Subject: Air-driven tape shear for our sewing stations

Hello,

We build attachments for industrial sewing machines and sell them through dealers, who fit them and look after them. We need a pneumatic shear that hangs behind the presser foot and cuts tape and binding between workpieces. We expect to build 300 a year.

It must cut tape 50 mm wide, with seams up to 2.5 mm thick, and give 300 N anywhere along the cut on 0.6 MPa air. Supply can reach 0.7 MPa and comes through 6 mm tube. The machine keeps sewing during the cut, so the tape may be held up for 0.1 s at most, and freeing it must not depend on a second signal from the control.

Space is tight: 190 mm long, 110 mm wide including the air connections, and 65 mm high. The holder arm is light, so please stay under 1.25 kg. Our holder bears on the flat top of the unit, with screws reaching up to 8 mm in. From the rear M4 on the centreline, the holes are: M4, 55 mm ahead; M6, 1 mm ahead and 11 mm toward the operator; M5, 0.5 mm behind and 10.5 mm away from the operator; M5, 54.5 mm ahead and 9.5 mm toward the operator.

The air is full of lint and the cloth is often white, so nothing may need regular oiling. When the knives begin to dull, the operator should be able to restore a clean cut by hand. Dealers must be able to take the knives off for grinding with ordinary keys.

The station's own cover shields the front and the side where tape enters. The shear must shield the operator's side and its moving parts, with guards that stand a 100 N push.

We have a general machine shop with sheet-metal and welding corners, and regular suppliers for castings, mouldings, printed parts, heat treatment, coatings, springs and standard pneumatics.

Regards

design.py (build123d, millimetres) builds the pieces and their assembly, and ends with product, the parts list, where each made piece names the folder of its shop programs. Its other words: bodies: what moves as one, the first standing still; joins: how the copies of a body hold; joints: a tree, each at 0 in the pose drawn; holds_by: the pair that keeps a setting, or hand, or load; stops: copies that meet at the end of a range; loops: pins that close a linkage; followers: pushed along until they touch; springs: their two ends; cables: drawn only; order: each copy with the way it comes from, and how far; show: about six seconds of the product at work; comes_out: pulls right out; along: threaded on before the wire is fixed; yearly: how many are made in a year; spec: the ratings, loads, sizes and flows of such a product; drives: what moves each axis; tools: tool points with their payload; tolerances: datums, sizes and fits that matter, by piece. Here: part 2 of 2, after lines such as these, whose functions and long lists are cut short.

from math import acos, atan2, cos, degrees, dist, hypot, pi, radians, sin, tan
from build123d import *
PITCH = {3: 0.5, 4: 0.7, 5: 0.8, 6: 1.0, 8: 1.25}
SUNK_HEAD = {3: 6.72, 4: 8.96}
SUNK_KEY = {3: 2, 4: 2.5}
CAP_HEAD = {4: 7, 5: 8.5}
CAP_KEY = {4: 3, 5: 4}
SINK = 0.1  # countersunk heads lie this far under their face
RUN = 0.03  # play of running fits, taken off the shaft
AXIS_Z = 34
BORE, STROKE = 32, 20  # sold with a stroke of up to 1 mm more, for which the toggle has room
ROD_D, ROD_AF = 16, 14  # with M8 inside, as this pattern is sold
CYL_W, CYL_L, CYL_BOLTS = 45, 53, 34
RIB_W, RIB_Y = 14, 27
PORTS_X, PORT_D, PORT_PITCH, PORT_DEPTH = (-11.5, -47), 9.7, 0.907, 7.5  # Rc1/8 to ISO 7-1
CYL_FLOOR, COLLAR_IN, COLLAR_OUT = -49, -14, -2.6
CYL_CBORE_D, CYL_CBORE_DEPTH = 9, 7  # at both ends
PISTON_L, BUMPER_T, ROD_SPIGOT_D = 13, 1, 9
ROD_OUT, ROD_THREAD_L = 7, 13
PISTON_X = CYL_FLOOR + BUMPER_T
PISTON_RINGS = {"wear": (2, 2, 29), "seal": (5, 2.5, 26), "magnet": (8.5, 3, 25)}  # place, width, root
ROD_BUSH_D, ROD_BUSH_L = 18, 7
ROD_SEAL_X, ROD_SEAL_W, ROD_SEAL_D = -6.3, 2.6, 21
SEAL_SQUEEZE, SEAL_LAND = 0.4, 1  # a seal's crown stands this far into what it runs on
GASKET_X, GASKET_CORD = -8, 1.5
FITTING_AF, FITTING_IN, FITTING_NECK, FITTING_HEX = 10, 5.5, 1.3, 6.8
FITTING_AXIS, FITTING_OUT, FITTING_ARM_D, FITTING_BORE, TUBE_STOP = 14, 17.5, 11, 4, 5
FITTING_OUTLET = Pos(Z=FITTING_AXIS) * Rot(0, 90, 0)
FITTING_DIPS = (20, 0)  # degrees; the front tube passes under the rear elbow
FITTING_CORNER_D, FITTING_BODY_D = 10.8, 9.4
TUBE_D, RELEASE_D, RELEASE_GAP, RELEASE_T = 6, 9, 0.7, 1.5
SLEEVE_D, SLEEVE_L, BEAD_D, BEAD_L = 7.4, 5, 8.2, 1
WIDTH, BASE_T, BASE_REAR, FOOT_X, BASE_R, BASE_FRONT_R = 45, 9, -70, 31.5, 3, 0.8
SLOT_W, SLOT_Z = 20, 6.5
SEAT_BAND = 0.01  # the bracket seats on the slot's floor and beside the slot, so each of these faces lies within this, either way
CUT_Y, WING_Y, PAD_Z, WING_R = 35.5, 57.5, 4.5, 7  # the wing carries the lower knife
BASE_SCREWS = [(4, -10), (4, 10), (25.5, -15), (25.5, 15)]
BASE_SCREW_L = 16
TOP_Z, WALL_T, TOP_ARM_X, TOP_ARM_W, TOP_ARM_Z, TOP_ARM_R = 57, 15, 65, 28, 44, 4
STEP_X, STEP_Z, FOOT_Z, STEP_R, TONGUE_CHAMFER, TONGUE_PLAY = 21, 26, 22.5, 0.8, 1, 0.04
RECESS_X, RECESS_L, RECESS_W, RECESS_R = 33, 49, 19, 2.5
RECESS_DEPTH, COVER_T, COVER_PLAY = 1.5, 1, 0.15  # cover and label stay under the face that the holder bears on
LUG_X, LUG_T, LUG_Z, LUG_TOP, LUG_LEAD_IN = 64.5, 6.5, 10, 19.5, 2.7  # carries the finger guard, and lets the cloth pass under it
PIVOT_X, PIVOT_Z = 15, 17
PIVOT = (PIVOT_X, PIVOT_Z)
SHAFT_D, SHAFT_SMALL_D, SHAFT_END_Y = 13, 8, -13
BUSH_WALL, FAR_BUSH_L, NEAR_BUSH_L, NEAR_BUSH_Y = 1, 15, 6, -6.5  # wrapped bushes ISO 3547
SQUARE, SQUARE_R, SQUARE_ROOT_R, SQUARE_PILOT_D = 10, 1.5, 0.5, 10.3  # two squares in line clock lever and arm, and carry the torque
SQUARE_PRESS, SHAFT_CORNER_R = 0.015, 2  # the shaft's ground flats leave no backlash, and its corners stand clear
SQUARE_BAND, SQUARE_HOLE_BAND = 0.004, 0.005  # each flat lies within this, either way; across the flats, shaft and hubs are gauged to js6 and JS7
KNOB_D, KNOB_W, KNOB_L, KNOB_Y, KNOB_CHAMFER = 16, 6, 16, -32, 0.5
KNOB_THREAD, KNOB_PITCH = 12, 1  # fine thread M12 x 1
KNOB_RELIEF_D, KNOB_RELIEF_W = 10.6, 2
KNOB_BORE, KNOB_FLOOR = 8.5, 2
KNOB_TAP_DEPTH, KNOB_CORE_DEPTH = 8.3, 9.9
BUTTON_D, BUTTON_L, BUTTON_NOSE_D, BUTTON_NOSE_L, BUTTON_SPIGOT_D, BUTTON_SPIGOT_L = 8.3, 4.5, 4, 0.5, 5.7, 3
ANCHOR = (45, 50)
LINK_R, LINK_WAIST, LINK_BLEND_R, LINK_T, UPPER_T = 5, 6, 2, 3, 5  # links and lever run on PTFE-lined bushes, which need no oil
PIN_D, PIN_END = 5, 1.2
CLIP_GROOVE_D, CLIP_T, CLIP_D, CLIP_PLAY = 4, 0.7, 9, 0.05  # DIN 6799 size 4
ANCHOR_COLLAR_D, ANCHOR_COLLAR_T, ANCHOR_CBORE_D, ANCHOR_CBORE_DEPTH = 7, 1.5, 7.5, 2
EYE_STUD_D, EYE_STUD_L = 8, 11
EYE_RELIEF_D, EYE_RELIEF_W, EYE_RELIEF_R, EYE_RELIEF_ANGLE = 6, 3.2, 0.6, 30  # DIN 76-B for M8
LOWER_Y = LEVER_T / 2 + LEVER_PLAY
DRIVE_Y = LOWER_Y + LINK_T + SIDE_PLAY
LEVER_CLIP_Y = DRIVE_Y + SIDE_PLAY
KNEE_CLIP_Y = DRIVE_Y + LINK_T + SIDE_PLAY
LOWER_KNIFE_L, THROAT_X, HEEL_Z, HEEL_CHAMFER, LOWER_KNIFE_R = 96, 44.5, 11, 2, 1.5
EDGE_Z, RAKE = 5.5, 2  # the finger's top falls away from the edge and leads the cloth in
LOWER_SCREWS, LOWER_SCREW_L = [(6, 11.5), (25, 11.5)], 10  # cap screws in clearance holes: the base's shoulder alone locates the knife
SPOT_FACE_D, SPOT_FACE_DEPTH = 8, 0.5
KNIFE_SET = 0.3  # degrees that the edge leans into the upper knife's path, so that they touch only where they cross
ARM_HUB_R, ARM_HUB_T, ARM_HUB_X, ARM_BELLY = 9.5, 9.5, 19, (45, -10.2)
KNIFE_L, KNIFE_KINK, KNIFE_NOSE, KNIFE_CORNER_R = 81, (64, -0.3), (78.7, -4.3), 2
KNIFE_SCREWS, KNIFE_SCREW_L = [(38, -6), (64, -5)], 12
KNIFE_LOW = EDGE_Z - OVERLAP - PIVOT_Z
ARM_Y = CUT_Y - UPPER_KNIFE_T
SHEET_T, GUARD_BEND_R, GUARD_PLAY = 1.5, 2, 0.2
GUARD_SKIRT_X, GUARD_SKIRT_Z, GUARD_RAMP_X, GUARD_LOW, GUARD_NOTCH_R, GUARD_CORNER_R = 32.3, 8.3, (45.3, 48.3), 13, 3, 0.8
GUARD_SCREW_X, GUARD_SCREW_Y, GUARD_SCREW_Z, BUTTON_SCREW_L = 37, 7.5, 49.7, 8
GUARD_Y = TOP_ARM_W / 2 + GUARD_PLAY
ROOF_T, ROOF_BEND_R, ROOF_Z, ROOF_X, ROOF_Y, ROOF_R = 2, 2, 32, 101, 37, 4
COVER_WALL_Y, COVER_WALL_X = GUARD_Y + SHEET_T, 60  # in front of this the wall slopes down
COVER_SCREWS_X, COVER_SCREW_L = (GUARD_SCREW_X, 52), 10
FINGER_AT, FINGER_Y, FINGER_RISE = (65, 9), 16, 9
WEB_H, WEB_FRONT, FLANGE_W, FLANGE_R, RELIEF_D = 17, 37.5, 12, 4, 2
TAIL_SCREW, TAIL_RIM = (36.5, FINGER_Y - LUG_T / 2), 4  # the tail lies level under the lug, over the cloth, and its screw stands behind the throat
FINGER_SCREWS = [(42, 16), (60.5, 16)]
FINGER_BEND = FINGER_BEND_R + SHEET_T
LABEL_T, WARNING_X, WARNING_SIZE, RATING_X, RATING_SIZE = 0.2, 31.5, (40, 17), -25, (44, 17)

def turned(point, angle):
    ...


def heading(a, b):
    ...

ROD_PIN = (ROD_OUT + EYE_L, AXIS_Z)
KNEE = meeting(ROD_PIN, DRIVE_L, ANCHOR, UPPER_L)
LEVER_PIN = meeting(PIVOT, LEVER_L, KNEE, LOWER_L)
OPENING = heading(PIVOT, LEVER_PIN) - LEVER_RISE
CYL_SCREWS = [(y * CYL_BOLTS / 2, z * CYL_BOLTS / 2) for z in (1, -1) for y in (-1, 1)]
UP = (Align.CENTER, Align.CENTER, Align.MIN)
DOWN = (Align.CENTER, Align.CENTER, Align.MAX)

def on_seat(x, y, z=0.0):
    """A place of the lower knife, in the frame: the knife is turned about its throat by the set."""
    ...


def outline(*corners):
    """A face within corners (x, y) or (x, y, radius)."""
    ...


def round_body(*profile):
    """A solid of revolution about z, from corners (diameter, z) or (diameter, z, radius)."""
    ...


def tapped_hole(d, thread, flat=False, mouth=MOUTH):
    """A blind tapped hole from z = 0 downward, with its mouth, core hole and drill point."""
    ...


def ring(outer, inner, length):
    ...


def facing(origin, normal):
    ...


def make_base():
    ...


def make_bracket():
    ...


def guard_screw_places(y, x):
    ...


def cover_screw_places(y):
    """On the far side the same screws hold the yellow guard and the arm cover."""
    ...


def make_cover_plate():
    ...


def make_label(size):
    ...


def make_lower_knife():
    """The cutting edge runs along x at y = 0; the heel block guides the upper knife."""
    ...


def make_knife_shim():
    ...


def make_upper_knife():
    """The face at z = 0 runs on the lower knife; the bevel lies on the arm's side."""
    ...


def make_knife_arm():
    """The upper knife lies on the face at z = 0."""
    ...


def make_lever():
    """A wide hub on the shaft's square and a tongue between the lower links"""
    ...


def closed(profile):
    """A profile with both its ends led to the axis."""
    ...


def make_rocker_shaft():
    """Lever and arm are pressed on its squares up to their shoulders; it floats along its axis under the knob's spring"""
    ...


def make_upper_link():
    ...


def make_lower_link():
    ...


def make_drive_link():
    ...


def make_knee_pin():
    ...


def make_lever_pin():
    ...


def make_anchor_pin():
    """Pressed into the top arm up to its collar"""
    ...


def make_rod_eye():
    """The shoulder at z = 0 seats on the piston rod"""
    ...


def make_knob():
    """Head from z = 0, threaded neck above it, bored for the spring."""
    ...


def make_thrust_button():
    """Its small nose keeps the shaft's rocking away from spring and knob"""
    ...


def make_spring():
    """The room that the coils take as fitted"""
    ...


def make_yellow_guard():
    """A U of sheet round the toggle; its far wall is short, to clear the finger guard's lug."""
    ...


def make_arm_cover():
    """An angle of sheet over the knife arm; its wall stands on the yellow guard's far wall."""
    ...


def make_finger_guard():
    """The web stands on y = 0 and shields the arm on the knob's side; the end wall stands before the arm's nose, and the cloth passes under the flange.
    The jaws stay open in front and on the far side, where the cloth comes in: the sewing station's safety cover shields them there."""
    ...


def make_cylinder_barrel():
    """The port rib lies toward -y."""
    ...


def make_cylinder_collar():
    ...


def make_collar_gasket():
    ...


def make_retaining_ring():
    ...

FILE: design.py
def make_piston():
    with BuildPart() as piston:
        Cylinder(BORE / 2 - 0.2, PISTON_L, align=UP)
        chamfer(piston.edges().filter_by(GeomType.CIRCLE), 1)
        Cylinder(ROD_SPIGOT_D / 2, PISTON_L, align=UP, mode=Mode.SUBTRACT)
        for z, width, root in PISTON_RINGS.values():
            with Locations((0, 0, z)):
                add(ring(BORE, root, width), mode=Mode.SUBTRACT)
    return piston.part


def make_piston_ring(kind, outer):
    _, width, root = PISTON_RINGS[kind]
    return ring(outer, root, width)


def crowned_seal(root, runs_on, width):
    """A ring that sits on its root and presses its crown on the other diameter."""
    way = 1 if runs_on > root else -1
    flank, crown = runs_on - way, runs_on + 2 * way * SEAL_SQUEEZE
    return round_body((root, 0), (flank, 0), (crown, (width - SEAL_LAND) / 2), (crown, (width + SEAL_LAND) / 2), (flank, width), (root, width))


def make_rod_seal():
    return crowned_seal(ROD_SEAL_D, ROD_D, ROD_SEAL_W)


def make_piston_seal():
    _, width, root = PISTON_RINGS["seal"]
    return crowned_seal(root, BORE, width)


def make_piston_rod():
    shoulder, d = PISTON_X + PISTON_L, ROD_D - RUN
    with BuildPart() as rod:
        add(round_body(*closed([(ROD_SPIGOT_D, PISTON_X), (ROD_SPIGOT_D, shoulder), (d, shoulder), (d, ROD_OUT - 0.5), (d - 1, ROD_OUT)])))
        with Locations((0, 0, ROD_OUT)):
            add(tapped_hole(EYE_STUD_D, ROD_THREAD_L), mode=Mode.SUBTRACT)
        with Locations(*[(0, side * (ROD_AF + ROD_D) / 2, ROD_OUT) for side in (1, -1)]):  # spanner flats
            Box(ROD_D, ROD_D, 4.5, align=DOWN, mode=Mode.SUBTRACT)
    return rod.part


# ---------------------------------------------------------------- bought fittings and fasteners


def sleeve_profile():
    """The release collar's sleeve, whose bead keeps it in the fitting."""
    foot = FITTING_OUT - SLEEVE_L
    return [(TUBE_D, foot), (BEAD_D, foot), (BEAD_D, foot + BEAD_L), (SLEEVE_D, foot + BEAD_L)]


def make_fitting():
    with BuildPart() as fitting:
        with BuildSketch(Plane.XY.offset(FITTING_NECK)):
            RegularPolygon(FITTING_AF / 2, 6, major_radius=False, rotation=30)
        extrude(amount=FITTING_HEX - FITTING_NECK)
        corners = [(PORT_D, FITTING_NECK), (FITTING_CORNER_D, FITTING_NECK + 0.4), (FITTING_CORNER_D, FITTING_HEX - 0.4), (FITTING_BODY_D, FITTING_HEX)]
        add(round_body(*closed(corners)), mode=Mode.INTERSECT)
        add(round_body(*closed([(PORT_D - 1, -FITTING_IN), (PORT_D, 0.5 - FITTING_IN), (PORT_D, FITTING_NECK), (FITTING_BODY_D, FITTING_NECK), (FITTING_BODY_D, FITTING_AXIS)])))
        with Locations(FITTING_OUTLET):
            add(round_body(*closed([(FITTING_ARM_D, -FITTING_ARM_D / 2), (FITTING_ARM_D, FITTING_OUT)])))
            add(round_body(*closed([(FITTING_BORE, 0), (FITTING_BORE, TUBE_STOP), (TUBE_D, TUBE_STOP), *sleeve_profile(), (SLEEVE_D, FITTING_OUT)])), mode=Mode.SUBTRACT)
        add(round_body(*closed([(4.5, -FITTING_IN), (4.5, FITTING_AXIS + 1)])), mode=Mode.SUBTRACT)
    return fitting.part


def make_release_collar():
    under, top = FITTING_OUT + RELEASE_GAP, FITTING_OUT + RELEASE_GAP + RELEASE_T
    return round_body(*sleeve_profile(), (SLEEVE_D, under), (RELEASE_D, under), (RELEASE_D, top - 0.3), (RELEASE_D - 0.6, top), (TUBE_D + 0.6, top), (TUBE_D, top - 0.3))


def screw(head, d, length, key, socket_top, socket_depth):
    """A socket screw under a head of (diameter, z) corners."""
    tip = 0.1 * d
    with BuildPart() as piece:
        add(round_body(*closed([(d - 2 * tip, -length), (d, tip - length), *head])))
        with BuildSketch(Plane.XY.offset(socket_top)):
            RegularPolygon(key / 2, 6, major_radius=False)
        extrude(amount=-socket_depth, mode=Mode.SUBTRACT)
    return piece.part


def make_sunk_screw(d, length):
    return screw([(d, (d - SUNK_HEAD[d]) / 2), (SUNK_HEAD[d], 0)], d, length, SUNK_KEY[d], 0, 0.44 * d)


def make_cap_screw(d, length):
    return screw([(d, 0), (CAP_HEAD[d], 0), (CAP_HEAD[d], 0.9 * d), (CAP_HEAD[d] - 0.2 * d, d)], d, length, CAP_KEY[d], d, 0.55 * d)


def make_button_screw(length=BUTTON_SCREW_L):
    with BuildPart() as piece:
        add(screw([(4, 0), (7.6, 0), (7.6, 2.2)], 4, length, 2.5, 2.2, 1.4))
        with BuildSketch(Plane.XZ):
            with BuildLine():
                dome = ThreePointArc((3.8, 0.33), (2.85, 1.5), (1.55, 2.2))
                Polyline(dome @ 1, (4, 2.2), (4, 0.33), dome @ 0)
            make_face()
        revolve(axis=Axis.Z, mode=Mode.SUBTRACT)
    return piece.part


def make_e_clip():
    """Open toward +x."""
    with BuildPart() as clip:
        with BuildSketch():
            Circle(CLIP_D / 2)
            Circle(CLIP_GROOVE_D / 2, mode=Mode.SUBTRACT)
            add(outline((0, -1.67), (2, -1.67), (5, -2.2), (5, 2.2), (2, 1.67), (0, 1.67)), mode=Mode.SUBTRACT)
            with Locations(turned((2, 0), 115), turned((2, 0), -115)):
                Circle(1.1, mode=Mode.SUBTRACT)
        extrude(amount=CLIP_T)
    return clip.part


def make_bush(d, length):
    outer = d + 2 * BUSH_WALL
    return round_body((d + 0.4, 0), (outer - 0.5, 0), (outer, 0.6), (outer, length - 0.6), (outer - 0.5, length), (d + 0.4, length), (d, length - 0.2), (d, 0.2))


def across(point, y=0.0, angle=0.0):
    """The place of a piece whose z points to the knob's side, turned about a pin at (x, z)."""
    return Pos(point[0], y, point[1]) * Rot(90, 0, 0) * Rot(0, 0, angle)


def along_rod(x=0.0):
    """The place of a piece whose z runs along the piston rod."""
    return Pos(x, 0, AXIS_Z) * Rot(0, 90, 0)


def port_place(x, dip):
    """The place of an elbow whose tube runs rearward along the cylinder, dipping by an angle."""
    return Location(Plane((x, -RIB_Y, AXIS_Z), (-cos(radians(dip)), 0, -sin(radians(dip))), (0, -1, 0)))


LOWER_LINK_YS, DRIVE_LINK_YS = (-LOWER_Y, LOWER_Y + LINK_T), (-DRIVE_Y, DRIVE_Y + LINK_T)
LINK_BUSH_PLACES = [across(at, y) for ends, ys in (((KNEE, LEVER_PIN), LOWER_LINK_YS), ((ROD_PIN, KNEE), DRIVE_LINK_YS)) for y in ys for at in ends]
CLIP_PLACES = [across(at, y) for at, clip in ((ROD_PIN, KNEE_CLIP_Y), (KNEE, KNEE_CLIP_Y), (LEVER_PIN, LEVER_CLIP_Y)) for y in (-clip, clip + CLIP_T)]

if __name__ == "__main__":
    knife_place, seat_place = across(PIVOT, CUT_Y, OPENING), Pos(on_seat(0, 0)) * Rot(0, 0, -KNIFE_SET)
    port_places = [port_place(x, dip) for x, dip in zip(PORTS_X, FITTING_DIPS)]
    fitting, release_collar, bumper = make_fitting(), make_release_collar(), ring(26, 20, BUMPER_T)
    lower_link, drive_link, knee_pin, e_clip = make_lower_link(), make_drive_link(), make_knee_pin(), make_e_clip()
    link_bush, long_bush = make_bush(PIN_D, LINK_T), make_bush(PIN_D, UPPER_T)
    cylinder_screw, button_screw, cover_screw = make_cap_screw(5, 50), make_button_screw(), make_button_screw(COVER_SCREW_L)
    base_screw, lower_screw, upper_screw = make_sunk_screw(4, BASE_SCREW_L), make_cap_screw(4, LOWER_SCREW_L), make_sunk_screw(3, KNIFE_SCREW_L)
    assembly = Compound(children=[
        Location() * make_base(),  # Base-1
        Location() * make_bracket(),  # Bracket-1
        Pos(RECESS_X, 0, TOP_Z - RECESS_DEPTH) * make_cover_plate(),  # Cover plate-1
        Pos(WARNING_X, 0, TOP_Z - RECESS_DEPTH + COVER_T) * make_label(WARNING_SIZE),  # Warning label-1
        Pos(RATING_X, 0, AXIS_Z + CYL_W / 2) * make_label(RATING_SIZE),  # Rating label-1
        seat_place * Pos(Z=PAD_Z) * make_knife_shim(),  # Knife shim-1
        seat_place * make_lower_knife(),  # Lower knife-1
        Location() * make_yellow_guard(),  # Yellow guard-1
        Location() * make_arm_cover(),  # Arm cover-1
        Pos(FINGER_AT[0], FINGER_Y, FINGER_AT[1]) * Rot(0, -FINGER_RISE, 0) * make_finger_guard(),  # Finger guard-1
        across(PIVOT, WIDTH / 2 - 0.5) * make_bush(SHAFT_D, FAR_BUSH_L),  # Far bush-1
        across(PIVOT, NEAR_BUSH_Y) * make_bush(SHAFT_SMALL_D, NEAR_BUSH_L),  # Near bush-1
        across(PIVOT, 0, OPENING) * make_rocker_shaft(),  # Rocker shaft-1
        across(PIVOT, 0, OPENING) * make_lever(),  # Lever-1
        across(PIVOT, ARM_Y, OPENING) * make_knife_arm(),  # Knife arm-1
        knife_place * make_upper_knife(),  # Upper knife-1
        across(PIVOT, SHAFT_END_Y) * make_thrust_button(),  # Thrust button-1
        across(PIVOT, SHAFT_END_Y - BUTTON_L) * make_spring(),  # Spring-1
        facing((PIVOT_X, KNOB_Y, PIVOT_Z), (0, 1, 0)) * make_knob(),  # Knob-1
        across(ANCHOR, ANCHOR_CBORE_DEPTH - TOP_ARM_W / 2) * make_anchor_pin(),  # Anchor pin-1
        across(ANCHOR, UPPER_T / 2, heading(ANCHOR, KNEE)) * make_upper_link(),  # Upper link-1
        *[across(KNEE, y, heading(KNEE, LEVER_PIN)) * lower_link for y in LOWER_LINK_YS],  # Lower link
        *[across(ROD_PIN, y, heading(ROD_PIN, KNEE)) * drive_link for y in DRIVE_LINK_YS],  # Drive link
        *[place * link_bush for place in LINK_BUSH_PLACES],  # Link bush
        *[across(at, UPPER_T / 2) * long_bush for at in (ANCHOR, KNEE, LEVER_PIN)],  # Long link bush
        *[across(at) * knee_pin for at in (ROD_PIN, KNEE)],  # Knee pin
        across(LEVER_PIN) * make_lever_pin(),  # Lever pin-1
        *[place * Rot(0, 0, 180) * e_clip for place in CLIP_PLACES],  # Clip
        along_rod(ROD_OUT) * make_rod_eye(),  # Rod eye-1
        along_rod() * make_cylinder_barrel(),  # Cylinder barrel-1
        along_rod() * make_cylinder_collar(),  # Cylinder collar-1
        along_rod(GASKET_X) * make_collar_gasket(),  # Collar gasket-1
        along_rod(COLLAR_OUT) * make_retaining_ring(),  # Retaining ring-1
        along_rod(COLLAR_IN) * ring(ROD_BUSH_D, ROD_D, ROD_BUSH_L),  # Rod bush-1
        along_rod(ROD_SEAL_X) * make_rod_seal(),  # Rod seal-1
        along_rod() * make_piston_rod(),  # Piston rod-1
        along_rod(PISTON_X) * make_piston(),  # Piston-1
        along_rod(PISTON_X + PISTON_RINGS["wear"][0]) * make_piston_ring("wear", BORE - 0.05),  # Wear ring-1
        along_rod(PISTON_X + PISTON_RINGS["seal"][0]) * make_piston_seal(),  # Piston seal-1
        along_rod(PISTON_X + PISTON_RINGS["magnet"][0]) * make_piston_ring("magnet", BORE - 1),  # Piston magnet-1
        *[along_rod(x) * bumper for x in (CYL_FLOOR, PISTON_X + PISTON_L)],  # Bumper
        *[place * fitting for place in port_places],  # Fitting
        *[place * FITTING_OUTLET * release_collar for place in port_places],  # Release collar
        *[facing((CYL_CBORE_DEPTH - CYL_L, y, AXIS_Z + z), (-1, 0, 0)) * cylinder_screw for y, z in CYL_SCREWS],  # Cylinder screw
        *[facing((x, y, SINK), (0, 0, -1)) * base_screw for x, y in BASE_SCREWS],  # Base screw
        *[Pos(on_seat(x, y, HEEL_Z - SPOT_FACE_DEPTH)) * lower_screw for x, y in LOWER_SCREWS],  # Lower knife screw
        *[knife_place * facing((x, y, SINK), (0, 0, -1)) * upper_screw for x, y in KNIFE_SCREWS],  # Upper knife screw
        *[place * button_screw for place in guard_screw_places(GUARD_Y + SHEET_T, TOP_ARM_X + SHEET_T)],  # Guard screw
        *[facing((x, FINGER_Y + SHEET_T, z), (0, 1, 0)) * button_screw for x, z in FINGER_SCREWS],  # Guard screw
        facing((*TAIL_SCREW, LUG_Z - SHEET_T), (0, 0, -1)) * button_screw,  # Guard screw-5
        *[place * cover_screw for place in cover_screw_places(COVER_WALL_Y + ROOF_T)],  # Cover screw
    ])


def thread(d, start, end, pitch=None, male=False):
    return {"male": male, "d": d, "pitch": pitch or PITCH[d], "from": list(start), "to": list(end)}


def made(folder, material, finish, **more):
    return {"folder": folder, "material": material, "finish": finish, **more}


def of_cylinder(material, finish, grams, **more):
    return {"bought": "compact air cylinder 32 x 20, double-acting, 1 MPa", "material": material, "finish": finish, "grams": grams, **more}


def on_pin(point, y=0):
    return {"at": [point[0], y, point[1]], "axis": [0, -1, 0]}


def numbered(name, count):
    return [f"{name}-{k + 1}" for k in range(count)]


def put(copies, way, travel):
    return {"put": copies, "from": list(way), "travel": travel}


def of_bush(d, length, grams):
    return {"bought": f"wrapped bush ISO 3547 {d}x{d + 2 * BUSH_WALL}x{length}, PTFE-lined bronze", "material": "bronze", "finish": "bronze", "grams": grams}


def stepped_seat(width, flank_z):
    """Datums and bands of the base's slot or the bracket's tongue: the upper seat, the rear face and the knob's flank; the step and the width."""
    x, y, z = (SLOT_W + FOOT_X) / 2, 2 - WIDTH / 2, BASE_T - 1
    seats = [[x, y, BASE_T], [SLOT_W / 2, y, SLOT_Z]]
    return {"datums": [seats[0], [0, y, z], [x, -WIDTH / 2, flank_z]],
            "features": [*[{"at": at, "place": SEAT_BAND} for at in seats], {"at": [width, y, z], "place": TONGUE_PLAY / 2}]}


def square_flats(across_flats, band, *levels):
    """The bands of the four flats of a square about z, at each level."""
    return {"features": [{"at": [*turned((across_flats / 2, SQUARE / 4), angle), z], "place": band} for z in levels for angle in range(0, 360, 90)]}


def bushed(copy):
    """The group of a link or the lever with its bushes."""
    return {"group": f"bushed {copy}", "steps": [{"put": [copy]}, put(BUSHES[copy], NEAR, 10)]}


FITTING = "push-in elbow R1/8 for 6 mm tube"
CYLINDER_FIXED = ["Cylinder barrel-1", "Cylinder collar-1", "Collar gasket-1", "Retaining ring-1", "Rod bush-1", "Rod seal-1"]
CYLINDER_MOVING = ["Piston rod-1", "Piston-1", "Wear ring-1", "Piston seal-1", "Piston magnet-1", "Bumper-1", "Bumper-2"]
NEAR, FAR, ABOVE, BELOW, FRONT, REAR = (0, -1, 0), (0, 1, 0), (0, 0, 1), (0, 0, -1), (1, 0, 0), (-1, 0, 0)
SIDES = (("near", -1), ("far", 1))
BUSHES = {"Upper link-1": numbered("Long link bush", 2), "Lever-1": ["Long link bush-3"],
          **{copy: numbered("Link bush", 8)[2 * k:2 * k + 2] for k, copy in enumerate(numbered("Lower link", 2) + numbered("Drive link", 2))}}
KNIFE_TIP = turned((KNIFE_L, KNIFE_LOW), OPENING)
KNIFE_FLOAT = (PIVOT_X + KNIFE_L - THROAT_X) * tan(radians(KNIFE_SET))  # the shaft gives way by this much as the knife shuts
KNOB_ENGAGED = KNOB_Y + KNOB_L + WIDTH / 2
KNOB_OFF, KNOB_HOME = (round(360 * way / KNOB_PITCH) for way in (-KNOB_ENGAGED - 0.5, KNOB_TAP_DEPTH - KNOB_ENGAGED + (KNOB_THREAD - KNOB_RELIEF_D) / 2))
PUSH, PULL = pi / 4 * BORE**2, pi / 4 * (BORE**2 - ROD_D**2)  # newtons for each MPa
WORKING_MPA, MOST_MPA, CUTTING_N, CUT_L, HAND_N = 0.6, 0.7, 300, 50, 100
TIP_AT = [PIVOT_X + KNIFE_TIP[0], CUT_Y, PIVOT_Z + KNIFE_TIP[1]]
GUARD_NOSE = turned((WEB_FRONT - FINGER_BEND, WEB_H / 2), FINGER_RISE)
CHAMBERS_X = (COLLAR_IN - STROKE / 4, CYL_FLOOR + STROKE / 4)  # in front of the piston and behind it, at mid-stroke

product = {
    "name": "Pneumatic fast shear, 50 mm cut",
    "yearly": 300,
    "pieces": {
        "Base": made("base", "steel C45", "#a39c9a satin nickel"),
        "Bracket": made("bracket", "aluminium 7075-T6", "anodised aluminium", threads=[
            thread(KNOB_THREAD, (PIVOT_X, -WIDTH / 2, PIVOT_Z), (PIVOT_X, KNOB_TAP_DEPTH - WIDTH / 2, PIVOT_Z), KNOB_PITCH)]),
        "Cover plate": made("cover_plate", "stainless steel 304", "stainless steel"),
        "Lower knife": made("lower_knife", "tool steel O1", "polished steel"),
        "Knife shim": made("knife_shim", "stainless steel 304", "stainless steel"),
        "Upper knife": made("upper_knife", "tool steel O1", "steel"),
        "Knife arm": made("knife_arm", "alloy steel 42CrMo4", "nickel"),
        "Rocker shaft": made("rocker_shaft", "alloy steel 42CrMo4", "steel"),
        "Lever": made("lever", "alloy steel 42CrMo4", "blackened steel"),
        "Upper link": made("upper_link", "steel C45", "blackened steel"),
        "Lower link": made("lower_link", "steel C45", "blackened steel"),
        "Drive link": made("drive_link", "steel C45", "blackened steel"),
        "Rod eye": made("rod_eye", "case-hardening steel 16MnCr5", "blackened steel", threads=[thread(EYE_STUD_D, (0, 0, -EYE_RELIEF_W), (0, 0, -EYE_STUD_L), male=True)]),
        "Knee pin": made("knee_pin", "case-hardening steel 16MnCr5", "blackened steel"),
        "Lever pin": made("lever_pin", "case-hardening steel 16MnCr5", "blackened steel"),
        "Anchor pin": made("anchor_pin", "case-hardening steel 16MnCr5", "blackened steel"),
        "Knob": made("knob", "brass C360", "brass", threads=[thread(KNOB_THREAD, (0, 0, KNOB_W + KNOB_RELIEF_W), (0, 0, KNOB_L), KNOB_PITCH, male=True)]),
        "Thrust button": made("thrust_button", "phosphor bronze", "bronze"),
        "Spring": made("spring", "spring steel", "steel"),
        "Yellow guard": made("yellow_guard", "mild steel S235", "#fcc80f paint"),
        "Finger guard": made("finger_guard", "stainless steel 304", "stainless steel"),
        "Arm cover": made("arm_cover", "stainless steel 304", "stainless steel"),
        "Cylinder barrel": of_cylinder("aluminium", "#e6e3df anodised aluminium", 110, threads=[
            thread(PORT_D, (0, -RIB_Y, z), (0, PORT_DEPTH - RIB_Y, z), PORT_PITCH) for z in PORTS_X]),
        "Cylinder collar": of_cylinder("aluminium", "anodised aluminium", 17),
        "Collar gasket": of_cylinder("rubber NBR", "black rubber", 0.2),
        "Retaining ring": of_cylinder("spring steel", "blackened steel", 3),
        "Rod bush": of_cylinder("bronze", "bronze", 3.3),
        "Rod seal": of_cylinder("rubber NBR", "black rubber", 0.5),
        "Piston rod": of_cylinder("steel", "chrome", 66, threads=[thread(EYE_STUD_D, (0, 0, ROD_OUT), (0, 0, ROD_OUT - ROD_THREAD_L))]),
        "Piston": of_cylinder("aluminium", "aluminium", 20),
        "Wear ring": of_cylinder("acetal (POM)", "white plastic", 0.4),
        "Piston seal": of_cylinder("rubber NBR", "black rubber", 0.8),
        "Piston magnet": of_cylinder("ferrite", "dark grey plastic", 3),
        "Bumper": of_cylinder("TPU", "#c9a24a plastic", 0.3),
        "Fitting": {"bought": FITTING, "material": "brass", "finish": "brass", "grams": 21, "threads": [thread(PORT_D, (0, 0, FITTING_NECK), (0, 0, -FITTING_IN), PORT_PITCH, male=True)]},
        "Release collar": {"bought": FITTING, "material": "acetal (POM)", "finish": "#d6d2cc plastic", "grams": 0.2},
        "Far bush": of_bush(SHAFT_D, FAR_BUSH_L, 5.3),
        "Near bush": of_bush(SHAFT_SMALL_D, NEAR_BUSH_L, 1.3),
        "Link bush": of_bush(PIN_D, LINK_T, 0.4),
        "Long link bush": of_bush(PIN_D, UPPER_T, 0.7),
        "Clip": {"bought": "DIN6799 4"},
        "Cylinder screw": {"bought": "ISO4762 M5x50"},
        "Base screw": {"bought": "ISO10642 M4x16"},
        "Lower knife screw": {"bought": "ISO4762 M4x10"},
        "Upper knife screw": {"bought": "ISO10642 M3x12", "finish": "blackened steel"},
        "Guard screw": {"bought": "ISO7380 M4x8", "finish": "zinc steel"},
        "Cover screw": {"bought": "ISO7380 M4x10", "finish": "zinc steel"},
        "Warning label": {"bought": "self-adhesive vinyl label 40 x 17", "material": "PVC", "finish": "#ffd632 plastic", "grams": 0.2},
        "Rating label": {"bought": "self-adhesive polyester label 44 x 17", "material": "PET", "finish": "#dcd9da plastic", "grams": 0.2},
    },
    # The three clipped pins are free in all their bores, and the thrust button only follows the shaft's end without rocking; each rides with one body
    "bodies": {
        "frame": ["Base-1"],
        "piston": [*CYLINDER_MOVING, "Rod eye-1", "Knee pin-1", "Clip-1", "Clip-2"],
        "near drive link": ["Drive link-1", *BUSHES["Drive link-1"]],
        "far drive link": ["Drive link-2", *BUSHES["Drive link-2"]],
        "upper link": ["Upper link-1", *BUSHES["Upper link-1"], "Knee pin-2", "Clip-3", "Clip-4"],
        "near lower link": ["Lower link-1", *BUSHES["Lower link-1"]],
        "far lower link": ["Lower link-2", *BUSHES["Lower link-2"]],
        "rocker": ["Rocker shaft-1", "Lever-1", *BUSHES["Lever-1"], "Knife arm-1", "Upper knife-1", *numbered("Upper knife screw", 2),
                   "Lever pin-1", "Clip-5", "Clip-6", "Thrust button-1"],
        "knob": ["Knob-1"],
    },
    # All screws and the rod eye go in with threadlocker, and the fittings with sealant; only their threads are listed
    # Bushes are sold oversize, and are drawn as fitted
    "joins": [
        ["Far bush-1", "Bracket-1", "press"], ["Near bush-1", "Bracket-1", "press"], ["Anchor pin-1", "Bracket-1", "press"],
        *[[bush, copy, "press"] for copy, bushes in BUSHES.items() for bush in bushes],
        ["Knife arm-1", "Rocker shaft-1", "press"], ["Lever-1", "Rocker shaft-1", "press"],
        ["Cover plate-1", "Bracket-1", "glue"], ["Warning label-1", "Cover plate-1", "glue"], ["Rating label-1", "Cylinder barrel-1", "glue"],
    ],
    "joints": [
        {"name": "stroke", "type": "slide", "on": "frame", "moves": "piston", "at": [0, 0, AXIS_Z], "axis": [1, 0, 0], "range": [0, STROKE]},
        *[{"name": f"{side} rod pin", "type": "hinge", "on": "piston", "moves": f"{side} drive link", **on_pin(ROD_PIN, y * (DRIVE_Y + LINK_T / 2))} for side, y in SIDES],
        {"name": "anchor", "type": "hinge", "on": "frame", "moves": "upper link", **on_pin(ANCHOR)},
        *[{"name": f"{side} knee", "type": "hinge", "on": "upper link", "moves": f"{side} lower link", **on_pin(KNEE, y * (LOWER_Y + LINK_T / 2))} for side, y in SIDES],
        {"name": "knife", "type": "turn-slide", "on": "frame", "moves": "rocker", **on_pin(PIVOT), "range": [0, KNIFE_FLOAT]},
        {"name": "pressure", "type": "screw", "on": "frame", "moves": "knob", "at": [PIVOT_X, -WIDTH / 2, PIVOT_Z], "axis": [0, 1, 0], "pitch": KNOB_PITCH,
         "range": [KNOB_OFF, KNOB_HOME], "holds_by": ["Spring-1", "Knob-1"], "comes_out": True},
    ],
    "loops": [*[{"between": [f"{side} drive link", "upper link"], **on_pin(KNEE, y * (DRIVE_Y + LINK_T / 2))} for side, y in SIDES],
              # The lever pin turns about y in round bores, and slides along itself as the shaft gives way
              *[{"between": [f"{side} lower link", "rocker"], "type": "slot", "at": [LEVER_PIN[0], y * (LOWER_Y + LINK_T / 2), LEVER_PIN[1]],
                 "along": list(NEAR), "axis": list(ABOVE)} for side, y in SIDES]],
    "followers": [{"joint": "knife.slide", "between": ["Upper knife-1", "Lower knife-1"], "toward": -1}],
    "stops": [{"joint": "stroke", "at": 0, "between": ["Bumper-1", "Cylinder barrel-1"]}, {"joint": "stroke", "at": STROKE, "between": ["Bumper-2", "Cylinder collar-1"]},
              {"joint": "pressure", "at": KNOB_HOME, "between": ["Knob-1", "Bracket-1"]}],
    "springs": [{"copy": "Spring-1", "from": ["rocker", [PIVOT_X, SHAFT_END_Y - BUTTON_L, PIVOT_Z]], "to": ["knob", [PIVOT_X, KNOB_Y + KNOB_FLOOR, PIVOT_Z]]}],
    # Both strokes cut, so the drive is rated by the weaker, inward one: at 0.6 MPa its 362 N give at least 330 N along the edge.
    "drives": [{"joint": "stroke", "by": ["Cylinder barrel-1", "Piston rod-1"], "rated": round(WORKING_MPA * PULL), "peak": round(MOST_MPA * PUSH), "speed": 500, "brake": False}],
    "tools": [{"on": "Upper knife-1", "at": TIP_AT, "payload_kg": 0}],
    # Supply: air at 0.6 to 0.7 MPa, 0.12 litre a cut, from the sewing station's 5/2 valve through two 6 mm tubes that end at the fittings.
    # The rear fitting drives the rod out and the front one drives it back. The station's stop button vents both. The shear has no electric part.
    "cables": [],
    # In service the knives, with the knob backed off, and the arm cover with the yellow guard come off by their own screws.
    # A forked shim backs the lever while the shaft is pressed into it. The pins go in with grease, which keeps the rod eye's bore from fretting.
    "order": [
        {"put": ["Bracket-1"]},
        put(["Near bush-1"], FAR, 40),
        put(["Far bush-1"], FAR, 25),
        put(["Finger guard-1"], FAR, 20),
        put(["Guard screw-3", "Guard screw-4"], FAR, 20),
        put(["Guard screw-5"], BELOW, 20),
        bushed("Lever-1"),
        {"put": ["@bushed Lever-1"], "path": [[9, 0, 0], [0, 0, 5], [50, 0, 0]]},
        {"group": "arm", "steps": [
            {"put": ["Rocker shaft-1"]},
            put(["Knife arm-1"], FAR, 20),
            put(["Upper knife-1"], FAR, 15),
            put(numbered("Upper knife screw", 2), FAR, 20)]},
        put(["@arm"], FAR, 50),
        put(["Base-1"], BELOW, 20),
        put(numbered("Base screw", 4), BELOW, 25),
        put(["Knife shim-1"], FAR, 30),
        put(["Lower knife-1"], FAR, 30),
        put(numbered("Lower knife screw", 2), ABOVE, 20),
        {"group": "cylinder", "steps": [
            {"put": CYLINDER_FIXED + CYLINDER_MOVING},
            put(["Rod eye-1"], FRONT, 20)]},
        put(["@cylinder"], REAR, 50),
        put(numbered("Cylinder screw", 4), REAR, 60),
        put(["Knee pin-1"], NEAR, 35),
        bushed("Drive link-1"),
        put(["@bushed Drive link-1"], NEAR, 25),
        bushed("Drive link-2"),
        put(["@bushed Drive link-2"], FAR, 25),
        put(["Clip-1", "Clip-2"], FRONT, 15),
        bushed("Upper link-1"),
        {"put": ["@bushed Upper link-1"], "path": [[5.5, 0, 0], [0, 0, 35]]},
        put(["Anchor pin-1"], NEAR, 35),
        bushed("Lower link-1"),
        put(["@bushed Lower link-1"], FRONT, 40),
        bushed("Lower link-2"),
        put(["@bushed Lower link-2"], FRONT, 40),
        put(["Knee pin-2"], NEAR, 35),
        put(["Lever pin-1"], NEAR, 30),
        put(["Clip-3", "Clip-4", "Clip-5", "Clip-6"], FRONT, 30),
        put(["Thrust button-1"], NEAR, 20),
        put(["Spring-1"], NEAR, 20),
        put(["Knob-1"], NEAR, 25),
        put(["Cover plate-1"], ABOVE, 10),
        {"put": ["Yellow guard-1"], "path": [[9, 0, 0], [0, 0, 60]]},
        put(["Guard screw-1"], NEAR, 15),
        put(["Guard screw-2"], FRONT, 15),
        put(["Arm cover-1"], FAR, 30),
        put(numbered("Cover screw", 2), FAR, 15),
        put(["Fitting-1", "Release collar-1"], NEAR, 15),
        put(["Fitting-2", "Release collar-2"], NEAR, 15),
        put(["Warning label-1", "Rating label-1"], ABOVE, 10),
    ],
    "show": [
        {"move": {"pressure": 360}, "seconds": 0.8},
        *[{"move": {"stroke": place}, "seconds": 0.9} for place in (STROKE / 2, STROKE, STROKE / 2, 0)],
        *[{"move": {"stroke": place}, "seconds": 0.5} for place in (STROKE, 0)],
        {"move": {"pressure": 0}, "seconds": 0.6},
    ],
    "tolerances": {"Base": stepped_seat(SLOT_W, BASE_T / 4), "Bracket": stepped_seat(SLOT_W - TONGUE_PLAY, PIVOT_Z),
                   "Rocker shaft": square_flats(SQUARE + SQUARE_PRESS, SQUARE_BAND, 0, ARM_HUB_T / 2 - ARM_Y),
                   "Lever": square_flats(SQUARE, SQUARE_HOLE_BAND, 0), "Knife arm": square_flats(SQUARE, SQUARE_HOLE_BAND, ARM_HUB_T / 2)},
    "spec": {
        "grams": 1190,
        "size": [172, 104, 57],
        "work": [{"drive": "stroke", "by": "fluid", "out": "knife.turn", "travel": 10.5, "newtons": CUTTING_N * (KNIFE_L - CUT_L / 2), "rated": round(WORKING_MPA * PULL)}],
        "loads": [
            {"in": "Cylinder barrel-1", "bar": 10 * MOST_MPA},
            {"on": "Upper knife-1", "newtons": CUTTING_N, "way": list(ABOVE), "at": TIP_AT},
            {"on": "Lower knife-1", "newtons": CUTTING_N, "way": list(BELOW), "at": list(on_seat(PIVOT_X + KNIFE_L, 0, EDGE_Z))},
            {"on": "Finger guard-1", "newtons": HAND_N, "way": list(FAR), "at": [FINGER_AT[0] + GUARD_NOSE[0], FINGER_Y, FINGER_AT[1] + GUARD_NOSE[1]]},
            {"on": "Yellow guard-1", "newtons": HAND_N, "way": list(FAR), "at": [GUARD_SCREW_X, -GUARD_Y - SHEET_T, GUARD_LOW]},
            {"on": "Arm cover-1", "newtons": HAND_N, "way": list(BELOW), "at": [ROOF_X - ROOF_R, ROOF_Y - ROOF_R, ROOF_Z + ROOF_T]}],
        "flows": [{"of": "air", "bar": 10 * MOST_MPA, "in": [port - FITTING_OUT * cos(radians(dip)), -RIB_Y - FITTING_AXIS, AXIS_Z - FITTING_OUT * sin(radians(dip))], "out": [chamber, -BORE / 2 + 3, AXIS_Z], "open": {"stroke": STROKE / 2}, "bore": 2}
                  for port, dip, chamber in zip(PORTS_X, FITTING_DIPS, CHAMBERS_X)],
    },
}
